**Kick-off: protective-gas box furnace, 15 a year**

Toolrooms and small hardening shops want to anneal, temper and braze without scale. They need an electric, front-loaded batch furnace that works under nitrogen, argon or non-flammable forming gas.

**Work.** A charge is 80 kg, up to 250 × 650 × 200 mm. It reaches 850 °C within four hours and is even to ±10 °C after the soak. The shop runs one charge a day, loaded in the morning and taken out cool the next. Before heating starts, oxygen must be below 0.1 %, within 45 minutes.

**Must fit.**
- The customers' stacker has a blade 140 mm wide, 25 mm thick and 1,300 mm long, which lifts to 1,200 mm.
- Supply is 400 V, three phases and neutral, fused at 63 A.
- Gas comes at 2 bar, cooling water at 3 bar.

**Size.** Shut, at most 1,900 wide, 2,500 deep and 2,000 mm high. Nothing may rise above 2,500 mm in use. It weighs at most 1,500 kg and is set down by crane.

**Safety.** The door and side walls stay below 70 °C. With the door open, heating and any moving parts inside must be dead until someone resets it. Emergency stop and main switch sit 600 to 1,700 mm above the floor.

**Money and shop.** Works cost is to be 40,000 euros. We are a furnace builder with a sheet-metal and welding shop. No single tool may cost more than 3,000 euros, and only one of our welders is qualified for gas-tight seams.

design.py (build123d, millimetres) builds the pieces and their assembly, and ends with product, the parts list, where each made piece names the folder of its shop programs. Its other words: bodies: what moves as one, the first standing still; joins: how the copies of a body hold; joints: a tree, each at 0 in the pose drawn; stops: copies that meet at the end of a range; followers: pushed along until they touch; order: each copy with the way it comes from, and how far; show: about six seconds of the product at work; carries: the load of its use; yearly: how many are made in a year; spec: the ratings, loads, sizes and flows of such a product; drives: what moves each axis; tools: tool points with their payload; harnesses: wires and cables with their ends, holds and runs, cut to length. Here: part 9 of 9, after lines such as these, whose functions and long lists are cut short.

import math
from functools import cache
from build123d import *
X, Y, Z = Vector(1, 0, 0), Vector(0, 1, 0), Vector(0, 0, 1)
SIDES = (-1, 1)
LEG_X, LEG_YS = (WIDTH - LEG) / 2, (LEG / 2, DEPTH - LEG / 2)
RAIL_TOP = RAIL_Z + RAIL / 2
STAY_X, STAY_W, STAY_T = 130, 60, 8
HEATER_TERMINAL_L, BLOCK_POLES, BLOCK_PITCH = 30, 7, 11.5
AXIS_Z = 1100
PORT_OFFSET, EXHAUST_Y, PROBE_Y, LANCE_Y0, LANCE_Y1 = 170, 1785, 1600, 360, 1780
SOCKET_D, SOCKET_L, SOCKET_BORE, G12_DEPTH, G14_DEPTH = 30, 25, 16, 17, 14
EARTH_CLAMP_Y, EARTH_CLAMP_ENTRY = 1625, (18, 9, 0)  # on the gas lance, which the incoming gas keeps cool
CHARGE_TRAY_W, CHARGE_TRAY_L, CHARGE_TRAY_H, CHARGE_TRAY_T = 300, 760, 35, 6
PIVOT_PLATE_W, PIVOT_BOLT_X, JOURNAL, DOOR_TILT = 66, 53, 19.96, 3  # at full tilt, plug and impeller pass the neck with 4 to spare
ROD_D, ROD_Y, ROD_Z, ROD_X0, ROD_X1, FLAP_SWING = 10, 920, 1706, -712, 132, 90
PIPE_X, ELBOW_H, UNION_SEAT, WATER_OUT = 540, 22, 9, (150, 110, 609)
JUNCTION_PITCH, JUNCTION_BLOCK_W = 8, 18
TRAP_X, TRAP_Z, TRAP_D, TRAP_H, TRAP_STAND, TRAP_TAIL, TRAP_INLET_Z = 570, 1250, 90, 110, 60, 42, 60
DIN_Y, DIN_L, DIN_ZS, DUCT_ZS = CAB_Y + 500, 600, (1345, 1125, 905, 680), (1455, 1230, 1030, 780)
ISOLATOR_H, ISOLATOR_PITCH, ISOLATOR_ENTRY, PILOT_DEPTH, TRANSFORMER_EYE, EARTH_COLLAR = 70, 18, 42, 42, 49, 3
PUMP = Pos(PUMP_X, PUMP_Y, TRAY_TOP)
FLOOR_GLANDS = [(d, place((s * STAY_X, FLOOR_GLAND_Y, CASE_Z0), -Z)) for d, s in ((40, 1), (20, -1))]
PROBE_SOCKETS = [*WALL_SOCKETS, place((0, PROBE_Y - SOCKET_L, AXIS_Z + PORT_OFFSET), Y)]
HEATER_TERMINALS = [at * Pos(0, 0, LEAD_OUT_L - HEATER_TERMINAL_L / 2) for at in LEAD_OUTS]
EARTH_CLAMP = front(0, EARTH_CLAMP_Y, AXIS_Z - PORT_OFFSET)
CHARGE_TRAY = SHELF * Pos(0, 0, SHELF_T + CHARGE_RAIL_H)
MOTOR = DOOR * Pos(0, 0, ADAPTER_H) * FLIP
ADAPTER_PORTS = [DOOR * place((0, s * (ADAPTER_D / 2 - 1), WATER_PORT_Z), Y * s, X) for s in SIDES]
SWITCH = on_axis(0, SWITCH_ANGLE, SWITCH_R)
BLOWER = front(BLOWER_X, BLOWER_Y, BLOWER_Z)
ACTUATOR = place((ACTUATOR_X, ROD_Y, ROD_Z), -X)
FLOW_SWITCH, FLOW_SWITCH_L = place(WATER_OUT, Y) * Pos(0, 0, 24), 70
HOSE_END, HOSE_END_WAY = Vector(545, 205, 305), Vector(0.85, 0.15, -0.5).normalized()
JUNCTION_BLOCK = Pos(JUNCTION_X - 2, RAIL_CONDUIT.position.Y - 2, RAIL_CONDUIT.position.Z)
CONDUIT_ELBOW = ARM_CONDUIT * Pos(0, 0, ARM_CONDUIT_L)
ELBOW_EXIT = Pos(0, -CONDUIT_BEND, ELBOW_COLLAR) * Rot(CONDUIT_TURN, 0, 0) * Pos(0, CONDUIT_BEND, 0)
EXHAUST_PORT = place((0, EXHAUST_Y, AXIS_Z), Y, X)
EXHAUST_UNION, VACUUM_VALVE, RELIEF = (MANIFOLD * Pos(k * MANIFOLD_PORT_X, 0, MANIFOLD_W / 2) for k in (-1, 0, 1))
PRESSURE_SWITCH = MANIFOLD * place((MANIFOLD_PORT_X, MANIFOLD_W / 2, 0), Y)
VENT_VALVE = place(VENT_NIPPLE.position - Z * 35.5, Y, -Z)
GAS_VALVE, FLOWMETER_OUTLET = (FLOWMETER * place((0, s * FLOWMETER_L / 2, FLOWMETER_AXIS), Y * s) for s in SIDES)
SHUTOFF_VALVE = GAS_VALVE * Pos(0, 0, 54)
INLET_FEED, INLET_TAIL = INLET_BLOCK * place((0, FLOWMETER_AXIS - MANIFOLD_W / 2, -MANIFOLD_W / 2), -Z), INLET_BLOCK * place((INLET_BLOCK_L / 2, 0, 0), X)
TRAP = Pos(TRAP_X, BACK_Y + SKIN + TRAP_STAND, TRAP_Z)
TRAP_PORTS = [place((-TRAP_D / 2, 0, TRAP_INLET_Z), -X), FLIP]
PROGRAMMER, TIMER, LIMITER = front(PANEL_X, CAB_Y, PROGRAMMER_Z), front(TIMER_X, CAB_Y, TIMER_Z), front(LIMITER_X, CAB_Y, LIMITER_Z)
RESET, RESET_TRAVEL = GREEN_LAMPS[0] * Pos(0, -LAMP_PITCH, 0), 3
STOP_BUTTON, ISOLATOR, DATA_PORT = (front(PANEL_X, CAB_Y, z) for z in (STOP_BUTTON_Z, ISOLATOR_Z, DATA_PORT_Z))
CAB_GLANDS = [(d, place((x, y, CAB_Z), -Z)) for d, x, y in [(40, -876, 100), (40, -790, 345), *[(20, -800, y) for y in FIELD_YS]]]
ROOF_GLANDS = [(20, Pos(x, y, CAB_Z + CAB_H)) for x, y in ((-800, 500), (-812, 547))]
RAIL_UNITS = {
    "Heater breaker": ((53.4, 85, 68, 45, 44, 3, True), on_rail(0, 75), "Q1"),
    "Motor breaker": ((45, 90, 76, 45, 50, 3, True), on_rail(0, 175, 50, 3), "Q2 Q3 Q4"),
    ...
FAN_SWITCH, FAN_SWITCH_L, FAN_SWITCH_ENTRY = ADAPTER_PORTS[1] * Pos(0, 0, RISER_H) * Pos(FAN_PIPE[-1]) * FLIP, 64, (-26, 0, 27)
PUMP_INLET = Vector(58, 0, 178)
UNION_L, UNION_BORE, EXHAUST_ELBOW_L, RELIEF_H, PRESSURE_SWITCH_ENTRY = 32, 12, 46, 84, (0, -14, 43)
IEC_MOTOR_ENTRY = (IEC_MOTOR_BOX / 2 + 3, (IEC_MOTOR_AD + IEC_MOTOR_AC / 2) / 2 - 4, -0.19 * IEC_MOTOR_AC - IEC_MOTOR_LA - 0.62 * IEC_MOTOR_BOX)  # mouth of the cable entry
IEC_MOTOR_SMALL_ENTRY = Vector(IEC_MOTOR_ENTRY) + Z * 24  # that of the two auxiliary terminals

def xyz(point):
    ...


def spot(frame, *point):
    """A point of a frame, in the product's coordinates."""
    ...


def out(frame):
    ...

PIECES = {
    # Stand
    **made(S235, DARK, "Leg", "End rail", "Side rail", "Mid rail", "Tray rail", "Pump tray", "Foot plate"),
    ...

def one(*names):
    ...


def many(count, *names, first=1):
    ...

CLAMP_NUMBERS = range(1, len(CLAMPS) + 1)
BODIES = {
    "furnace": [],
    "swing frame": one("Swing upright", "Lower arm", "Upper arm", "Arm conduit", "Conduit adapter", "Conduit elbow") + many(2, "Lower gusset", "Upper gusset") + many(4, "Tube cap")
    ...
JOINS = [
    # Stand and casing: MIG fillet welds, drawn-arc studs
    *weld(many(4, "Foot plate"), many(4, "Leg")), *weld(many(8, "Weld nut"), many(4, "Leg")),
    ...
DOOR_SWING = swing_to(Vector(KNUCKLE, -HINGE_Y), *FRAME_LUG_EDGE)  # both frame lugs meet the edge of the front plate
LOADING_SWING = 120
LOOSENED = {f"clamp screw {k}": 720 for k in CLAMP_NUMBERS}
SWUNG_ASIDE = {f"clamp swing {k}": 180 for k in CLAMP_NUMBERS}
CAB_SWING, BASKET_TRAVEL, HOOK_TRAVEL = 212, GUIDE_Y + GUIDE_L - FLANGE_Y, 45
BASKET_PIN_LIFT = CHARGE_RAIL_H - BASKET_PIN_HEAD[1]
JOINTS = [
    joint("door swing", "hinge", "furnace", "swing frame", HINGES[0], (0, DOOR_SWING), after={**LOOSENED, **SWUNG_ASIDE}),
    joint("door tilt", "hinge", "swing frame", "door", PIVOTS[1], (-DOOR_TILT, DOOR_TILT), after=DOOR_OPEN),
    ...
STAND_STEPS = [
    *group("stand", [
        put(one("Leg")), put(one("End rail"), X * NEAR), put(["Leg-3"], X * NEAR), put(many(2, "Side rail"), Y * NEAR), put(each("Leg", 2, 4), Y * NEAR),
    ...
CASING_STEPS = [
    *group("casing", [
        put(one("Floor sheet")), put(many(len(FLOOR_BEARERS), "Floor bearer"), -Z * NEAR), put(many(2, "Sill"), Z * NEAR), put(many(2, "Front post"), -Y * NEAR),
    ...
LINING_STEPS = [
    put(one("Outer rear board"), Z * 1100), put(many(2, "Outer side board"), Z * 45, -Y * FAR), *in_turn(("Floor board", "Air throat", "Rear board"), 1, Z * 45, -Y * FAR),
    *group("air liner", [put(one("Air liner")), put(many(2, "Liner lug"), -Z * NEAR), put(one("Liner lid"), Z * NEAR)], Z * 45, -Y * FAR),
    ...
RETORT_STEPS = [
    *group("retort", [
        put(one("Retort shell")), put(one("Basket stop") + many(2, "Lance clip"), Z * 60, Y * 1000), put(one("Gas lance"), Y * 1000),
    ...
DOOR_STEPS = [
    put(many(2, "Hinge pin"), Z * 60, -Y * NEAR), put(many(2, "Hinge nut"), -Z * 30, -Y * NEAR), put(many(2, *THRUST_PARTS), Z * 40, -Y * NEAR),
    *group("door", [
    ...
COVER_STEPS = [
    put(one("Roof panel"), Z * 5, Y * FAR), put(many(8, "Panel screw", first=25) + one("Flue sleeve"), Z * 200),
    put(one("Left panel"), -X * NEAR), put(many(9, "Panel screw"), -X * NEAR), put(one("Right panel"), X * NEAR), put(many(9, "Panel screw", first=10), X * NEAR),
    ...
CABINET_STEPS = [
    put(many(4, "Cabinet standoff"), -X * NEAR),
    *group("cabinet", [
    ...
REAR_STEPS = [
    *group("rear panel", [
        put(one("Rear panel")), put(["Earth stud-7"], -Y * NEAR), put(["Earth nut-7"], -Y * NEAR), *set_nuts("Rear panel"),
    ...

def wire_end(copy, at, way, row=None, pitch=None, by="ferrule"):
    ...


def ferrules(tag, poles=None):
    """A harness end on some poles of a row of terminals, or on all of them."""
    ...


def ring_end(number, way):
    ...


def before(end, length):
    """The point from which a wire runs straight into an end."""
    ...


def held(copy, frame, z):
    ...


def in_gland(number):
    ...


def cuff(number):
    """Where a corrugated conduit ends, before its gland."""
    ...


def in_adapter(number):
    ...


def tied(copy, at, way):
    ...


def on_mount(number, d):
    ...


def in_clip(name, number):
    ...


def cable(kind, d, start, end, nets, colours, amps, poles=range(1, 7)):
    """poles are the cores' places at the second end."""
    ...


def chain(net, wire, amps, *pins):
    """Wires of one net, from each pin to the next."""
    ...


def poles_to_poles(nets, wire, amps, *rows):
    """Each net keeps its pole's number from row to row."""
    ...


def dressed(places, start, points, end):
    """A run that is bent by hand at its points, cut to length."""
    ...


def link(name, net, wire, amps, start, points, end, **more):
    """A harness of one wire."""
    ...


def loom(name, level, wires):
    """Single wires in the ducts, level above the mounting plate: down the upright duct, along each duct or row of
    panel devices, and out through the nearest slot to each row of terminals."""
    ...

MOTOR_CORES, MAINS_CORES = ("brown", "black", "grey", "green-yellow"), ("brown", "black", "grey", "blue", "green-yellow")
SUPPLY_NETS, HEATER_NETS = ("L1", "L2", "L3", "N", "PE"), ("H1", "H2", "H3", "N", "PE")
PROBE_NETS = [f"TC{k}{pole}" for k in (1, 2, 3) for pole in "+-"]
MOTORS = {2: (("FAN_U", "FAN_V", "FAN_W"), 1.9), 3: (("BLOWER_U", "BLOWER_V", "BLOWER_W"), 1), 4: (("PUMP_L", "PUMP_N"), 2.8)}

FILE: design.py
PHASES = (1, 2, 3)
CORRUGATED = "white conduit 12"
HEATER_WIRE, MOTOR_WIRE, NEUTRAL_WIRE, MAINS_WIRE = "16 mm2 black silicone", "1.5 mm2 black", "1.5 mm2 blue", "1 mm2 red"
SIGNAL_WIRE, RETURN_WIRE = "0.75 mm2 violet", "0.75 mm2 white"

POWER_WIRES = [
    *poles_to_poles(("1L1", "1L2", "1L3"), "16 mm2 black", 42, "Q0 top", "Q1 top"),
    *poles_to_poles(("1L1", "1L2", "1L3"), "6 mm2 black", 6, "Q1 top", "Q2 top", "Q3 top"),
    *[w for k, row in zip(PHASES, ("F1 top", "F2 top", "Q4 top")) for w in chain(f"1L{k}", "6 mm2 black", 3, f"Q3 top.{k}", f"{row}.1")],
    *[w for k in PHASES for w in chain(f"3L{k}", HEATER_WIRE, 39, f"K1 foot.{k}", f"V{k} foot.1") + chain(f"H{k}", HEATER_WIRE, 39, f"V{k} foot.2", f"X1 top.{k}")
      + poles_to_poles((f"CT{k}_K", f"CT{k}_L"), "2.5 mm2 grey", 3.9, f"T{k} top", f"P{k}")],
    *[w for k, (nets, amps) in MOTORS.items() for w in poles_to_poles([f"{net}_IN" for net in nets], MOTOR_WIRE, amps, f"Q{k} foot", f"K{k} top")
      + poles_to_poles(nets, MOTOR_WIRE, amps, f"K{k} foot", f"X{k + 1} top") + chain("PE", "1.5 mm2 green-yellow", 0, f"XE top.{k + 1}", f"X{k + 1} top.{len(nets) + 1}")],
    *[w for k, (row, pole) in enumerate((("X0 top", 1), ("X1 top", 4)), 1)
      for w in chain("N", "16 mm2 blue silicone", 0, f"{row}.{pole}", f"XN top.{k}") + chain("PE", "16 mm2 green-yellow", 0, f"{row}.{pole + 1}", f"XE top.{k}")],
    *chain("N", NEUTRAL_WIRE, 2.8, "XN top.3", "Q4 top.3"), *chain("PUMP_N_LINK", NEUTRAL_WIRE, 2.8, "Q4 foot.3", "Q4 top.2"),  # all three poles carry the current
    *chain("N", NEUTRAL_WIRE, 0.7, "XN top.4", "G1 foot.2"),
    *chain("N", NEUTRAL_WIRE, 0.1, "XN top.5", "A2 mains.2", "A1 mains.2"), *chain("N", NEUTRAL_WIRE, 0.1, "XN top.6", "M1.2"),
    *chain("4L1", MAINS_WIRE, 0.1, "M1.1", "F1 foot.1", "A1 mains.1", "A2 mains.1"), *chain("4L2", MAINS_WIRE, 0.7, "F2 foot.1", "G1 foot.1"),
    *chain("PE", "1.5 mm2 green-yellow", 0, "XE top.6", "G1 foot.3", "XM top.4"),
]

SIGNALS = {  # net: amps, pins in turn
    "+24V": (2.4, "G1 top.1", "XP top.1"),
    "SAFE": (2, "K0 top.6", "A1 relays.1", "A3.3", "S3.3"),
    **{net: (0.02, *pins) for k in (1, 2) for net, *pins in ((f"STOP_{k}", f"K0 foot.{2 * k - 1}", f"S1 top.{k}"),
                                                             (f"DOOR_{k}", f"S1 foot.{k}", f"X10 foot.{2 * k - 1}"),
                                                             (f"SHUT_{k}", f"X10 foot.{2 * k}", f"K0 foot.{2 * k}"))},
    **{f"RESET_{k}": (0.02, *pins) for k, pins in enumerate((("K0 foot.5", "S3.1"), ("S3.2", "K1 foot.5"), ("K1 top.5", "K2 foot.5"),
                                                             ("K2 top.5", "K3 top.5"), ("K3 foot.5", "K4 foot.5"), ("K4 top.5", "K0 foot.6")), 1)},
    "PURGED": (0.3, "A3.5", "S2.1"),
    "HEAT_ON": (0.3, "S2.2", "A2 signals.1"),
    "LIMIT_OK": (0.3, "A2 signals.2", "X6 top.1"),
    "WATER_OK": (0.3, "X6 top.2", "X3 top.5"),
    "FAN_WATER_OK": (0.3, "X3 top.6", "X8 top.3"),
    "GAS_OK": (0.3, "X8 top.4", "K1 top.4", "H5.1"),
    "TRIPPED": (0.02, "A2 signals.3", "H1.1"),
    "HEAT": (0.05, "A1 relays.2", "V1 top.1", "V2 top.1", "V3 top.1"),
    "FAN_ON": (0.2, "K2 top.4", "A1 relays.3", "H4.1"),
    "BLOWER_ON": (0.2, "A1 relays.4", "K3 top.4"),
    "PUMP_CALL": (0.6, "A1 relays.5", "A2 cold.1"),
    "PUMP_ON": (0.6, "A2 cold.2", "K4 top.4", "X8 top.1"),
    "FLAP_OPEN": (0.2, "A1 relays.6", "X9 foot.2"),
    "FLAP_SHUT": (0.2, "A1 relays.7", "X9 foot.3"),
    "ALARM": (0.02, "A1 relays.8", "H2.1"),
    "GAS_ON": (0.5, "A1 relays.9", "A3.1", "X7 top.3"),
    "PURGE": (0.4, "X7 top.1", "A3.4", "H3.1"),
}
RETURNS = (("XM top.1", "G1 top.2"), ("XM top.2", "X9 foot.1", "K0 top.4"), ("XM foot.1", "K4 foot.4", "K3 foot.4", "K2 foot.4"),
           ("XM foot.2", "V3 top.2", "V2 top.2", "V1 top.2"), ("XM foot.3", "K1 foot.4", "X7 top.2", "X8 top.2", "X7 top.4"),
           ("XM foot.4", "A3.2", *[f"H{k}.2" for k in range(1, 6)], "S3.4"))
CONTROL_WIRES = [
    *[w for net, (amps, *pins) in SIGNALS.items() for w in chain(net, SIGNAL_WIRE, amps, *pins)],
    *chain("+24V", SIGNAL_WIRE, 0.1, "XP top.2", "K0 top.3"), *chain("+24V", SIGNAL_WIRE, 2, "XP top.3", "K0 top.5"),
    *[w for pins in RETURNS for w in chain("0V", RETURN_WIRE, 2.4 if "G1 top.2" in pins else 1, *pins)],
    *[[net, f"X2 top.{k + 1}", pin, f"0.5 mm2 {('green', 'white')[k % 2]}", 0.01]
      for k, (net, pin) in enumerate(zip(PROBE_NETS, ("A1 probes.1", "A1 probes.2", "A2 signals.4", "A2 signals.5", "A1 probes.3", "A1 probes.4")))],
]


def heater_end(number):
    return wire_end(f"Heater terminal-{number}", spot(HEATER_TERMINALS[number - 1], 0, 0, HEATER_TERMINAL_L), Y)


def heater_feed(pole, net, number, stand, clip=None):
    """From a pole of the block to a coil, stand behind the coils' terminals; the long ones lie in a clip on the cleat bridge."""
    start, end = ferrules("block top", [pole]), heater_end(number)
    rise, behind = before(start, 35), before(end, stand)
    points = [rise, (rise.X, behind.Y, rise.Z)]
    feed = link(f"Heater feed {pole}", net, HEATER_WIRE, 39, start, [*points, behind], end, after="Thermocouple-3")
    if clip:
        feed["holds"] = {"clip": in_clip("Feed clip", clip)}
        places, cleat = {**feed["ends"], **feed["holds"]}, Vector(feed["holds"]["clip"]["at"])
        feed["runs"] = [dressed(places, "a", [*points, cleat + X * 30], "clip"), dressed(places, "clip", [cleat - X * 30, behind], "b")]
    return feed


def heater_link(first, second):
    start, end = heater_end(first), heater_end(second)
    return link(f"Heater link {first}", f"COIL_{first}", HEATER_WIRE, 39, start, [before(start, 35), before(end, 35)], end, after="Thermocouple-3")


def metered_phase(k):
    """From the heater breaker through the window of a current transformer to the contactor."""
    start, end = ferrules("Q1 foot", [k]), ferrules("K1 top", [k])
    x, y, _ = spot(RAIL_UNITS["Current transformer"][1][k - 1], 0, 0, TRANSFORMER_EYE)
    points = [before(start, 14), (x, y, DUCT_ZS[1] + 18), (x, y, DUCT_ZS[2] - 16), before(end, 12)]
    return link(f"Metered phase {k}", f"2L{k}", HEATER_WIRE, 39, start, points, end, after="@cabinet")


def junction_end(side):
    return wire_end("Junction block-1", spot(JUNCTION_BLOCK, side * JUNCTION_BLOCK_W / 2, 0, 0), X * side, Y, JUNCTION_PITCH)


def pump_cable(start, end):
    return cable("3x1.5 black rubber cable", 8, start, end, (*MOTORS[4][0], "PE"), ("brown", "blue", "green-yellow"), MOTORS[4][1])


SUPPLY_ENDS = {"mains": {"by": "open", "at": [-876, 290, 336], "out": [0, -1, 0]},
               "strip": {"by": "strip", "at": spot(CAB_GLANDS[0][1], 0, 0, -30), "along": [0, 0, 1]},
               "switch": ferrules("Q0 foot"), "rail": ferrules("X0 foot")}
SWITCH_ENDS = {"switch": wire_end("Door switch-1", spot(SWITCH, 46, 0, 28), SWITCH.x_axis.direction, by="mould"),
               "strip": {"by": "strip", "at": spot(ROOF_GLANDS[0][1], 0, 0, -20), "along": [0, 0, -1]}, "rail": ferrules("X10 top")}
DOOR_NETS, MANIFOLD_NETS, SIGNAL_CORES = ("DOOR_1", "SHUT_1", "DOOR_2", "SHUT_2"), ("PUMP_ON", "0V", "FAN_WATER_OK", "GAS_OK"), ("brown", "blue", "black", "grey")
INLET_NETS = ("PURGE", "0V", "GAS_ON", "0V")
TRAP_ENDS = [wire_end("Vacuum trap-1", spot(TRAP * port, 0, 0, TRAP_TAIL), out(port), by="fitting") for port in TRAP_PORTS]
EARTH_WIRE, VACUUM_HOSE = "10 mm2 green-yellow silicone", "black rubber vacuum hose with steel helix"

HARNESSES = [
    {"name": "Supply", "after": "@cabinet", "ends": SUPPLY_ENDS,
     "holds": {"gland": held("Supply gland-1", CAB_GLANDS[0][1], 18)},
     "runs": [["mains", 295, "gland", 48, "strip"], dressed(SUPPLY_ENDS, "strip", [(-876, 100, 590), before(SUPPLY_ENDS["switch"], 40)], "switch"),
              dressed(SUPPLY_ENDS, "strip", [(-876, 100, 600), before(SUPPLY_ENDS["rail"], 56)], "rail")],
     "cables": [cable("5x16 grey cable", 22.5, "mains", "strip", SUPPLY_NETS, MAINS_CORES, 42)],
     "wires": [[net, f"strip.{k + 1}", f"{('switch', 'rail')[k // 3]}.{k % 3 + 1}", f"16 mm2 {MAINS_CORES[k]}", (42, 0)[k // 3]] for k, net in enumerate(SUPPLY_NETS)]},
    loom("Cabinet power", 20, POWER_WIRES),
    loom("Cabinet control", 40, CONTROL_WIRES),
    *[metered_phase(k) for k in PHASES],
    link("Cabinet earth", "PE", "10 mm2 green-yellow", 0, ferrules("XE foot", [6]), [before(ring_end(3, -Y), 65) + Z * 4], ring_end(3, -Y), after="@cabinet"),
    {"name": "Door earth", "ends": {"cabinet": ring_end(4, Z), "door": ring_end(5, -Z)},
     "runs": [["cabinet", 255, [-965, 85, 680], [-1000, 100, 740], "door"]], "wires": chain("PE", "2.5 mm2 green-yellow flex", 0, "cabinet.1", "door.1")},
    {"name": "Data", "after": "@cabinet",
     "ends": {"port": wire_end("Data port-1", spot(DATA_PORT, 0, 0, -30), Y, by="mould"),
              "programmer": wire_end("Programmer-1", spot(PROGRAMMER, -75, -46 + 0.2, -100), -Z, X, by="USB-B")},
     "holds": {f"t{k}": on_mount(k, 4) for k in (8, 9)},
     "runs": [["port", 255, [-900, 78, 610], [-940, 60, 660], "t8", 302, "t9", 165, "programmer"]],
     "cables": [{"kind": "USB cable", "d": 4, "from": "port", "to": "programmer", "amps": 0.5}]},
    {"name": "Heaters", "after": "@cabinet",
     "ends": {"rail": ferrules("X1 foot"), "block": ferrules("block foot", (1, 2, 3, 5, 7))},
     "holds": {"gland": held("Heater gland-1", CAB_GLANDS[1][1], 15), "floor": held("Heater gland-2", FLOOR_GLANDS[0][1], 15),
               "t1": tied("Side rail-1", (-LEG_X, 700, RAIL_TOP + 11.4), Y), "t2": tied("Side rail-1", (-LEG_X, 1350, RAIL_TOP + 11.4), Y),
               "t3": tied("End rail-2", (-200, LEG_YS[1], RAIL_TOP + 11.4), X)},
     "runs": [["rail", 142, "gland", 560, [-755, 405, 345], [-660, 550, 285], "t1", 660, "t2", 625, [-490, 1600, 260], "t3", 595, [60, 1670, 380], "floor", 292, "block"]],
     "cables": [cable("5x16 black silicone cable", 22.5, "rail", "block", HEATER_NETS, MAINS_CORES, 39, (1, 2, 3, 5, 7))]},
    heater_feed(1, "H1", 1, 35, clip=1), heater_feed(2, "H2", 7, 53), heater_feed(3, "H3", 17, 44),
    heater_feed(4, "N", 6, 62, clip=2), heater_feed(5, "N", 14, 71, clip=3), heater_feed(6, "N", 12, 35),
    *[heater_link(*pair) for pair in ((2, 3), (4, 5), (8, 9), (10, 11), (18, 15), (16, 13))],
    {"name": "Casing earth", "after": "Thermocouple-3", "ends": {"block": ferrules("block top", [7]), "stay": ring_end(1, -Z)},
     "runs": [["block", 135, "stay"]], "wires": chain("PE", EARTH_WIRE, 0, "block.7", "stay.1")},
    {"name": "Retort earth", "after": "Thermocouple-3", "ends": {"clamp": wire_end("Earth clamp-1", spot(EARTH_CLAMP, *EARTH_CLAMP_ENTRY), Z), "stay": ring_end(2, -Z)},
     "runs": [["clamp", 215, [65, 1645, 1035], "stay"]], "wires": chain("PE", EARTH_WIRE, 0, "clamp.1", "stay.1")},  # the loop lets the retort grow
    {"name": "Panel earth", "ends": {"rail": ring_end(6, X), "panel": ring_end(7, X)},
     "runs": [["rail", 300, [-270, 1715, 750], "panel"]], "wires": chain("PE", EARTH_WIRE, 0, "rail.1", "panel.1")},  # its slack lets the panel come off
    link("Stand earth", "PE", "10 mm2 green-yellow", 0, ring_end(8, -Y), [before(ring_end(k, -Y), 50) for k in (8, 9)], ring_end(9, -Y), after="@casing"),

    {"name": "Fan",
     "ends": {"motor": wire_end("Fan motor-1", spot(MOTOR, *IEC_MOTOR_ENTRY), X, by="mould"), "rail": ferrules("X3 foot")},
     "holds": {"arm in": in_adapter(1), "arm out": held("Conduit elbow-1", CONDUIT_ELBOW * ELBOW_EXIT, 7),
               "floor in": in_adapter(3), "floor out": in_adapter(2), "leg": on_mount(7, 16), "gland": in_gland(2)},
     "runs": [{"via": ["motor", 561, [102, -195, 950], [98, -190, 870], [52, -190, 741], [10, -182, 630], "arm in"], "cover": CORRUGATED},
              ["arm in", 466, *[spot(CONDUIT_ELBOW, 0, 0, z) for z in (-200, -40, 2)], "arm out"],
              {"via": ["arm out", 570, [548, -160, 495], [490, -140, 450], [425, -60, 490], [405, 12, 585], "floor in"], "cover": CORRUGATED},
              ["floor in", 796, "floor out"],
              {"via": ["floor out", 278, [-498, 58, 595], [-535, 94, 500], "leg"], "cover": CORRUGATED},
              ["leg", 580, [-665, 130, 385], [-740, 280, 350], [-792, 420, 410], "gland", 138, "rail"]],
     "cables": [cable("6x1 black flex cable", 8, "rail", "motor", (*MOTORS[2][0], "PE", "WATER_OK", "FAN_WATER_OK"), (*MOTOR_CORES, "violet", "white"), MOTORS[2][1])]},
    {"name": "Fan flow switch",
     "ends": {"motor": wire_end("Fan motor-1", spot(MOTOR, *IEC_MOTOR_SMALL_ENTRY), X, by="mould"),
              "switch": wire_end("Fan flow switch-1", spot(FAN_SWITCH, *FAN_SWITCH_ENTRY), -X, by="mould")},
     "runs": [["motor", 140, "switch"]], "cables": [cable("2x0.5 black cable", 5, "motor", "switch", ("WATER_OK", "FAN_WATER_OK"), ("brown", "black"), 0.3)]},
    {"name": "Blower",
     "ends": {"motor": wire_end("Blower motor-1", spot(BLOWER, -92, -15, 50), -X, by="mould"), "rail": ferrules("X4 foot")},
     "holds": {"gland": in_gland(3)},
     "runs": [["motor", 595, [-535, 472, 310], [-620, 470, 270], [-720, 480, 310], "gland", 138, "rail"]],
     "cables": [cable("4x1.5 black cable", 8, "rail", "motor", (*MOTORS[3][0], "PE"), MOTOR_CORES, MOTORS[3][1])]},
    {"name": "Pump", "ends": {"box": junction_end(-1), "rail": ferrules("X5 foot")},
     "holds": {"conduit": in_adapter(4), "cuff": cuff(4), "gland": in_gland(4)},
     "runs": [["box", 639, "conduit"], {"via": ["conduit", 465, [-620, 505, 266], [-740, 525, 320], "cuff"], "cover": "black conduit 12"},
              ["cuff", 34, "gland", 138, "rail"]],
     "cables": [pump_cable("rail", "box")]},
    {"name": "Pump lead", "after": "Pump motor-1", "ends": {"motor": wire_end("Pump motor-1", spot(PUMP, -190, 52, 28), Y, by="mould"), "box": junction_end(1)},
     "holds": {"gland": in_gland(11)}, "runs": [["motor", 119, "gland", 51, "box"]], "cables": [pump_cable("box", "motor")]},
    {"name": "Probes", "after": "@cabinet",
     "ends": {"rail": ferrules("X2 foot"), "strip": {"by": "strip", "at": [-STAY_X, 1610, 1120], "along": [0, 0, 1]},
              **{f"probe {k}": wire_end(f"Thermocouple-{k}", spot(at, 58, 0, SOCKET_L + 77.6), at.x_axis.direction, Y, 3) for k, at in enumerate(PROBE_SOCKETS, 1)}},
     "holds": {"gland": in_gland(1), "floor": in_gland(10), "stay": in_clip("Cable clip", 3), **{f"c{k}": in_clip("Tail clip", k) for k in (1, 2)},
               **{f"t{k}": on_mount(k, 8) for k in (4, 5, 6)}},
     "runs": [["rail", 138, "gland", 575, [-778, 440, 360], [-705, 540, 262], [-652, 690, 226], "t4", 516, [-648, 1030, 192], [-628, 1170, 181], "t5", 528, [-540, 1575, 184], "t6",
               560, [-180, 1655, 330], "floor", 365, "stay", 121, "strip"],
              *[{"via": via, "cover": "white braid"} for via in (["strip", 220, "probe 1"], ["strip", 215, "probe 3"], ["strip", 90, "c1", 262, "c2", 215, "probe 2"])]],
     "cables": [cable("6x0.5 black screened thermocouple cable", 8, "rail", "strip", PROBE_NETS, 3 * ("green", "white"), 0.01)],
     "wires": [[net, f"strip.{k + 1}", f"probe {k // 2 + 1}.{k % 2 + 1}", f"0.5 mm2 {('green', 'white')[k % 2]}", 0.01] for k, net in enumerate(PROBE_NETS)]},
    {"name": "Flow switch",
     "ends": {"rail": ferrules("X6 foot"), "switch": wire_end("Flow switch-1", spot(FLOW_SWITCH, 40, 0, 32), -X, by="mould")},
     "holds": {"gland": in_gland(5), **{f"c{k}": in_clip("Cable clip", k) for k in (1, 2)}},
     "runs": [["rail", 138, "gland", 690, [-755, 580, 365], [-692, 565, 344], [-602, 525, 371], [-535, 490, 450], [-510, 470, 560], "c1",
               365, "c2", 420, [-5, 400, 590], [10, 230, 592], "switch"]],
     "cables": [cable("2x1 black rubber cable", 8, "rail", "switch", ("LIMIT_OK", "WATER_OK"), ("brown", "black"), 0.3)]},
    {"name": "Valves",
     "ends": {"gas rail": ferrules("X7 foot"), "gas strip": {"by": "strip", "at": [-550, 1760, 790], "along": [0, 0, 1]},
              "gas": wire_end("Gas valve-1", spot(GAS_VALVE, 44, 35, 27), -X, by="mould"),
              "shutoff": wire_end("Shutoff valve-1", spot(SHUTOFF_VALVE, 44, 35, 27), -X, by="mould"),
              "vacuum rail": ferrules("X8 foot"), "strip": {"by": "strip", "at": [510, 1755.5, 765], "along": [0, 0, 1]},
              "vacuum": wire_end("Vacuum valve-1", spot(VACUUM_VALVE, 26, 39, 13), -Z, by="mould"),
              "pressure": wire_end("Pressure switch-1", spot(PRESSURE_SWITCH, *PRESSURE_SWITCH_ENTRY), -Z, by="mould")},
     "holds": {"gas gland": in_gland(6), "vacuum gland": in_gland(7), **{f"c{k}": in_clip("Twin clip", k) for k in (1, 2)},
               **{f"t{k}": on_mount(k, 8) for k in (2, 3, 10, 11)}},
     "runs": [["gas rail", 138, "gas gland", 605, [-760, 660, 425], [-660, 790, 475], "c1"], ["vacuum rail", 138, "vacuum gland", 575, [-765, 710, 430], [-670, 830, 490], "c1"],
              ["c1", 570, "c2"], ["c2", 725, [60, 1430, 600], [400, 1520, 620], "t2", 230, [495, 1775, 640], "t3", 35, "strip"],
              ["c2", 720, [-70, 1430, 600], [-400, 1500, 610], [-515, 1570, 630], "t10", 230, [-530, 1775, 640], "t11", 61, "gas strip"],
              *[{"via": via, "cover": "sleeve"} for via in (["strip", 187, [530, 1775, 830], [541, 1806, 850], "vacuum"], ["strip", 192, [560, 1775, 810], [577, 1825, 815], "pressure"],
                                                            ["gas strip", 205, [-575, 1785, 900], "gas"], ["gas strip", 135, [-555, 1790, 860], "shutoff"])]],
     "cables": [cable("4x0.75 black rubber cable", 8, "gas rail", "gas strip", INLET_NETS, SIGNAL_CORES, 0.4),
                cable("4x0.75 black rubber cable", 8, "vacuum rail", "strip", MANIFOLD_NETS, SIGNAL_CORES, 0.4)],
     "wires": [[net, f"{strip}.{k + 1}", f"{units[k // 2]}.{k % 2 + 1}", f"0.75 mm2 {SIGNAL_CORES[k]}", 0.4]
               for strip, nets, units in (("strip", MANIFOLD_NETS, ("vacuum", "pressure")), ("gas strip", INLET_NETS, ("gas", "shutoff"))) for k, net in enumerate(nets)]},
    {"name": "Door switch", "after": "@cabinet", "ends": SWITCH_ENDS,
     "holds": {"tie": on_mount(1, 16), "cuff": cuff(8), "gland": in_gland(8)},
     "runs": [{"via": ["switch", 290, [-412, -28, 1545], [-459, -26, 1575], [-527, -20, 1561], "tie",
                       640, [-690, 10, 1560], [-715, 150, 1552], [-775, 390, 1615], "cuff"], "cover": CORRUGATED},
              ["cuff", 34, "gland", 28, "strip"],
              dressed(SWITCH_ENDS, "strip", [(-800, 500, 1490), (-815, 618, 1490), (-815, 618, 1415), before(SWITCH_ENDS["rail"], 35)], "rail")],
     "cables": [cable("4x0.75 black rubber cable", 8, "switch", "strip", DOOR_NETS, SIGNAL_CORES, 0.1)],
     "wires": [[net, f"strip.{k}", f"rail.{k}", f"0.75 mm2 {colour}", 0.1] for k, (net, colour) in enumerate(zip(DOOR_NETS, SIGNAL_CORES), 1)]},
    {"name": "Flap",
     "ends": {"actuator": wire_end("Actuator case-1", spot(ACTUATOR, -22, -126, 32), -Z, by="mould"), "rail": ferrules("X9 top")},
     "holds": {"gland": in_gland(9)},
     "runs": [["actuator", 495, [-700, 890, 1545], [-760, 750, 1570], [-805, 600, 1600], "gland", 275, [-825, 630, 1460], "rail"]],
     "cables": [cable("3x1 black rubber cable", 8, "rail", "actuator", ("0V", "FLAP_OPEN", "FLAP_SHUT"), ("blue", "brown", "black"), 0.2)]},
    {"name": "Vacuum hose", "ends": {"pump": wire_end("Pump inlet-1", spot(PUMP, *PUMP_INLET), Z, by="fitting"), "trap": TRAP_ENDS[1]},
     "holds": {f"c{k}": in_clip("Hose clip", k) for k in (1, 2)},
     "runs": [["pump", 660, [560, 440, 570], "c1", 432, "c2", 1115, [530, 1720, 590], [590, 1815, 680], [625, 1812, 880], [590, 1806, 1080], "trap"]],
     "cables": [{"kind": VACUUM_HOSE, "d": 18, "from": "pump", "to": "trap"}]},
    {"name": "Trap hose", "ends": {"valve": wire_end("Vacuum valve-1", spot(VACUUM_VALVE, 0, 0, 84), Z, by="fitting"), "trap": TRAP_ENDS[0]},
     "runs": [["valve", 410, [470, 1785, 1110], [405, 1800, 1230], "trap"]], "cables": [{"kind": VACUUM_HOSE, "d": 18, "from": "valve", "to": "trap"}]},
    {"name": "Exhaust hose",  # its bend lets the retort grow; it falls all the way, and cools the gas before it meets a soft seal
     "ends": {"retort": wire_end("Exhaust elbow-1", spot(EXHAUST_PORT, EXHAUST_ELBOW_L, 0, ELBOW_H), X, by="fitting"),
              "manifold": wire_end("Exhaust union-1", spot(EXHAUST_UNION, 0, 0, UNION_L), Z, by="fitting")},
     "runs": [["retort", 510, [170, 1835, 1080], [305, 1840, 1045], [420, 1790, 1015], "manifold"]],
     "cables": [{"kind": "grey corrugated stainless steel hose DN12, 600 C", "d": 18, "from": "retort", "to": "manifold"}]},
    {"name": "Gas hose",
     "ends": {"meter": wire_end("Hose tail-2", spot(INLET_TAIL, 0, 0, 36), X, by="fitting"),
              "lance": wire_end("Lance tail-1", (0, LANCE_Y1 + 30, AXIS_Z - PORT_OFFSET), Y, by="fitting")},
     "runs": [["meter", 565, [-270, 1775, 1160], [-190, 1800, 1070], [-140, 1850, 965], [-55, 1875, 930], "lance"]],
     "cables": [{"kind": "blue PU hose", "d": 13, "from": "meter", "to": "lance"}]},
]

FAN_SPEED, BLOWER_SPEED, PUMP_SPEED = 1400 * 6, 2800 * 6, 1400 * 6  # degrees a second

product = {
    "name": "Controlled-atmosphere retort furnace",
    "yearly": 15,
    "pieces": PIECES,
    "bodies": BODIES,
    "joins": JOINS,
    "joints": JOINTS,
    "stops": [
        {"joint": "door swing", "at": 0, "between": one("Door disc", "Retort flange")},
        {"joint": "door swing", "at": DOOR_SWING, "between": one("Frame lug", "Front plate")},
        *[{"joint": "door tilt", "at": s * DOOR_TILT, "between": one("Pivot stop", "Lower arm")} for s in SIDES],
        *[{"joint": f"clamp screw {k}", "at": 0, "between": [f"Cross knob-{k}", f"Clamp pad-{k}"]} for k in CLAMP_NUMBERS],
        {"joint": "basket", "at": 0, "between": one("Guide shell", "Basket stop")},
        {"joint": "guide front", "at": 0, "between": one("Guide front", "Guide shell")},
        {"joint": "basket pin", "at": 0, "between": one("Basket pin", "Load shelf")},
        {"joint": "basket pin", "at": BASKET_PIN_LIFT, "between": one("Basket pin", "Charge tray")},
        {"joint": "flap", "at": 0, "between": one("Flap pad", "Flue seat")},
    ],
    "followers": [{"joint": "door switch", "between": one("Switch plunger", "Switch tongue"), "toward": 1}],
    "drives": [
        {"joint": "fan", "by": one("Fan motor", "Fan motor shaft"), "rated": 5.1, "peak": 11, "speed": FAN_SPEED, "brake": True},
        {"joint": "blower", "by": one("Blower motor", "Blower wheel"), "rated": 1.26, "peak": 2.8, "speed": BLOWER_SPEED, "brake": False},
        {"joint": "pump", "by": one("Pump motor", "Pump rotor"), "rated": 2.5, "peak": 5, "speed": PUMP_SPEED, "brake": False},
        {"joint": "flap", "by": one("Actuator case", "Actuator clamp"), "rated": 20, "peak": 20, "speed": 1, "brake": True},  # its gear locks itself
    ],
    "tools": [{"on": "Charge tray-1", "at": spot(CHARGE_TRAY, 0, 0, CHARGE_TRAY_T), "payload_kg": 100}],
    "carries": [{"on": one("Charge tray"), "newtons": 1000}],
    "harnesses": HARNESSES,
    "order": STAND_STEPS + CASING_STEPS + LINING_STEPS + RETORT_STEPS + DOOR_STEPS + COVER_STEPS + CABINET_STEPS + REAR_STEPS,
    "show": [
        {"move": {"main switch": 90, "selector": 90, "vent valve": 90, "reset": RESET_TRAVEL}, "seconds": 0.4},
        {"move": {"reset": 0, "pump": 1080, "gauge": -160, "fan": 720}, "seconds": 0.6, "steady": True},
        {"move": {"flap": FLAP_SWING, "blower": 1440, "gauge": 0, "fan": 1800}, "seconds": 1},
        {"move": {**LOOSENED, "vent valve": 0}, "seconds": 0.8},
        {"move": SWUNG_ASIDE, "seconds": 0.7},
        {"move": {"door swing": LOADING_SWING}, "seconds": 1.5},
        {"move": {"door tilt": DOOR_TILT}, "seconds": 0.5},
        {"move": {"guide front": HOOK_TRAVEL}, "seconds": 0.5},
    ],
    "spec": {
        "grams": 1200000,
        "size": [1710, 2260, 1770],
        "volts": 400,
        "watts": 28700,
        "hot": {**{name: 1050 for name in many(9, "Heater coil", "Heater tube")}, **{name: 140 for name in many(18, "Heater terminal")}},
        # those are estimates; a lead-out runs from the furnace's 950 C down to its terminal's 140
        "loads": [{"in": "Jacket rim-1", "bar": 3}, {"joint": "clamp screw 1", "newton_metres": 5}],
        "flows": [  # pipe threads are made up with sealant, the exhaust elbow's with graphite; each water jacket has its flow switch
            {"of": "water", "bar": 3, "in": xyz(HOSE_END + HOSE_END_WAY * 40), "out": spot(FLOW_SWITCH, 0, 0, FLOW_SWITCH_L - 8), "bore": 10},
            {"of": "water", "bar": 3, "in": spot(ADAPTER_PORTS[0], 0, 0, 84), "out": spot(FAN_SWITCH, 0, 0, FAN_SWITCH_L + 20), "bore": 6},
            {"of": "nitrogen", "bar": 0.005, "in": [0, LANCE_Y1 + 26, AXIS_Z - PORT_OFFSET], "out": spot(EXHAUST_PORT, EXHAUST_ELBOW_L - 4, 0, ELBOW_H), "bore": 6},
            {"of": "nitrogen", "bar": 0.005, "in": spot(EXHAUST_UNION, 0, 0, UNION_L - 4), "out": spot(VENT_VALVE, 24, 0, 0),
             "open": {"vent valve": 0}, "shut": {"vent valve": 90}, "bore": 6},
        ],
        "mates": [["Water inlet-1", "G1/2 port"], ["Flow switch-1", "G1/2 port"], ["Shutoff valve-1", "G1/4 port"], ["Relief valve-1", "G1/2 port"],
                  ["Collar safety valve-1", "G1/2 port"]],
    },
}
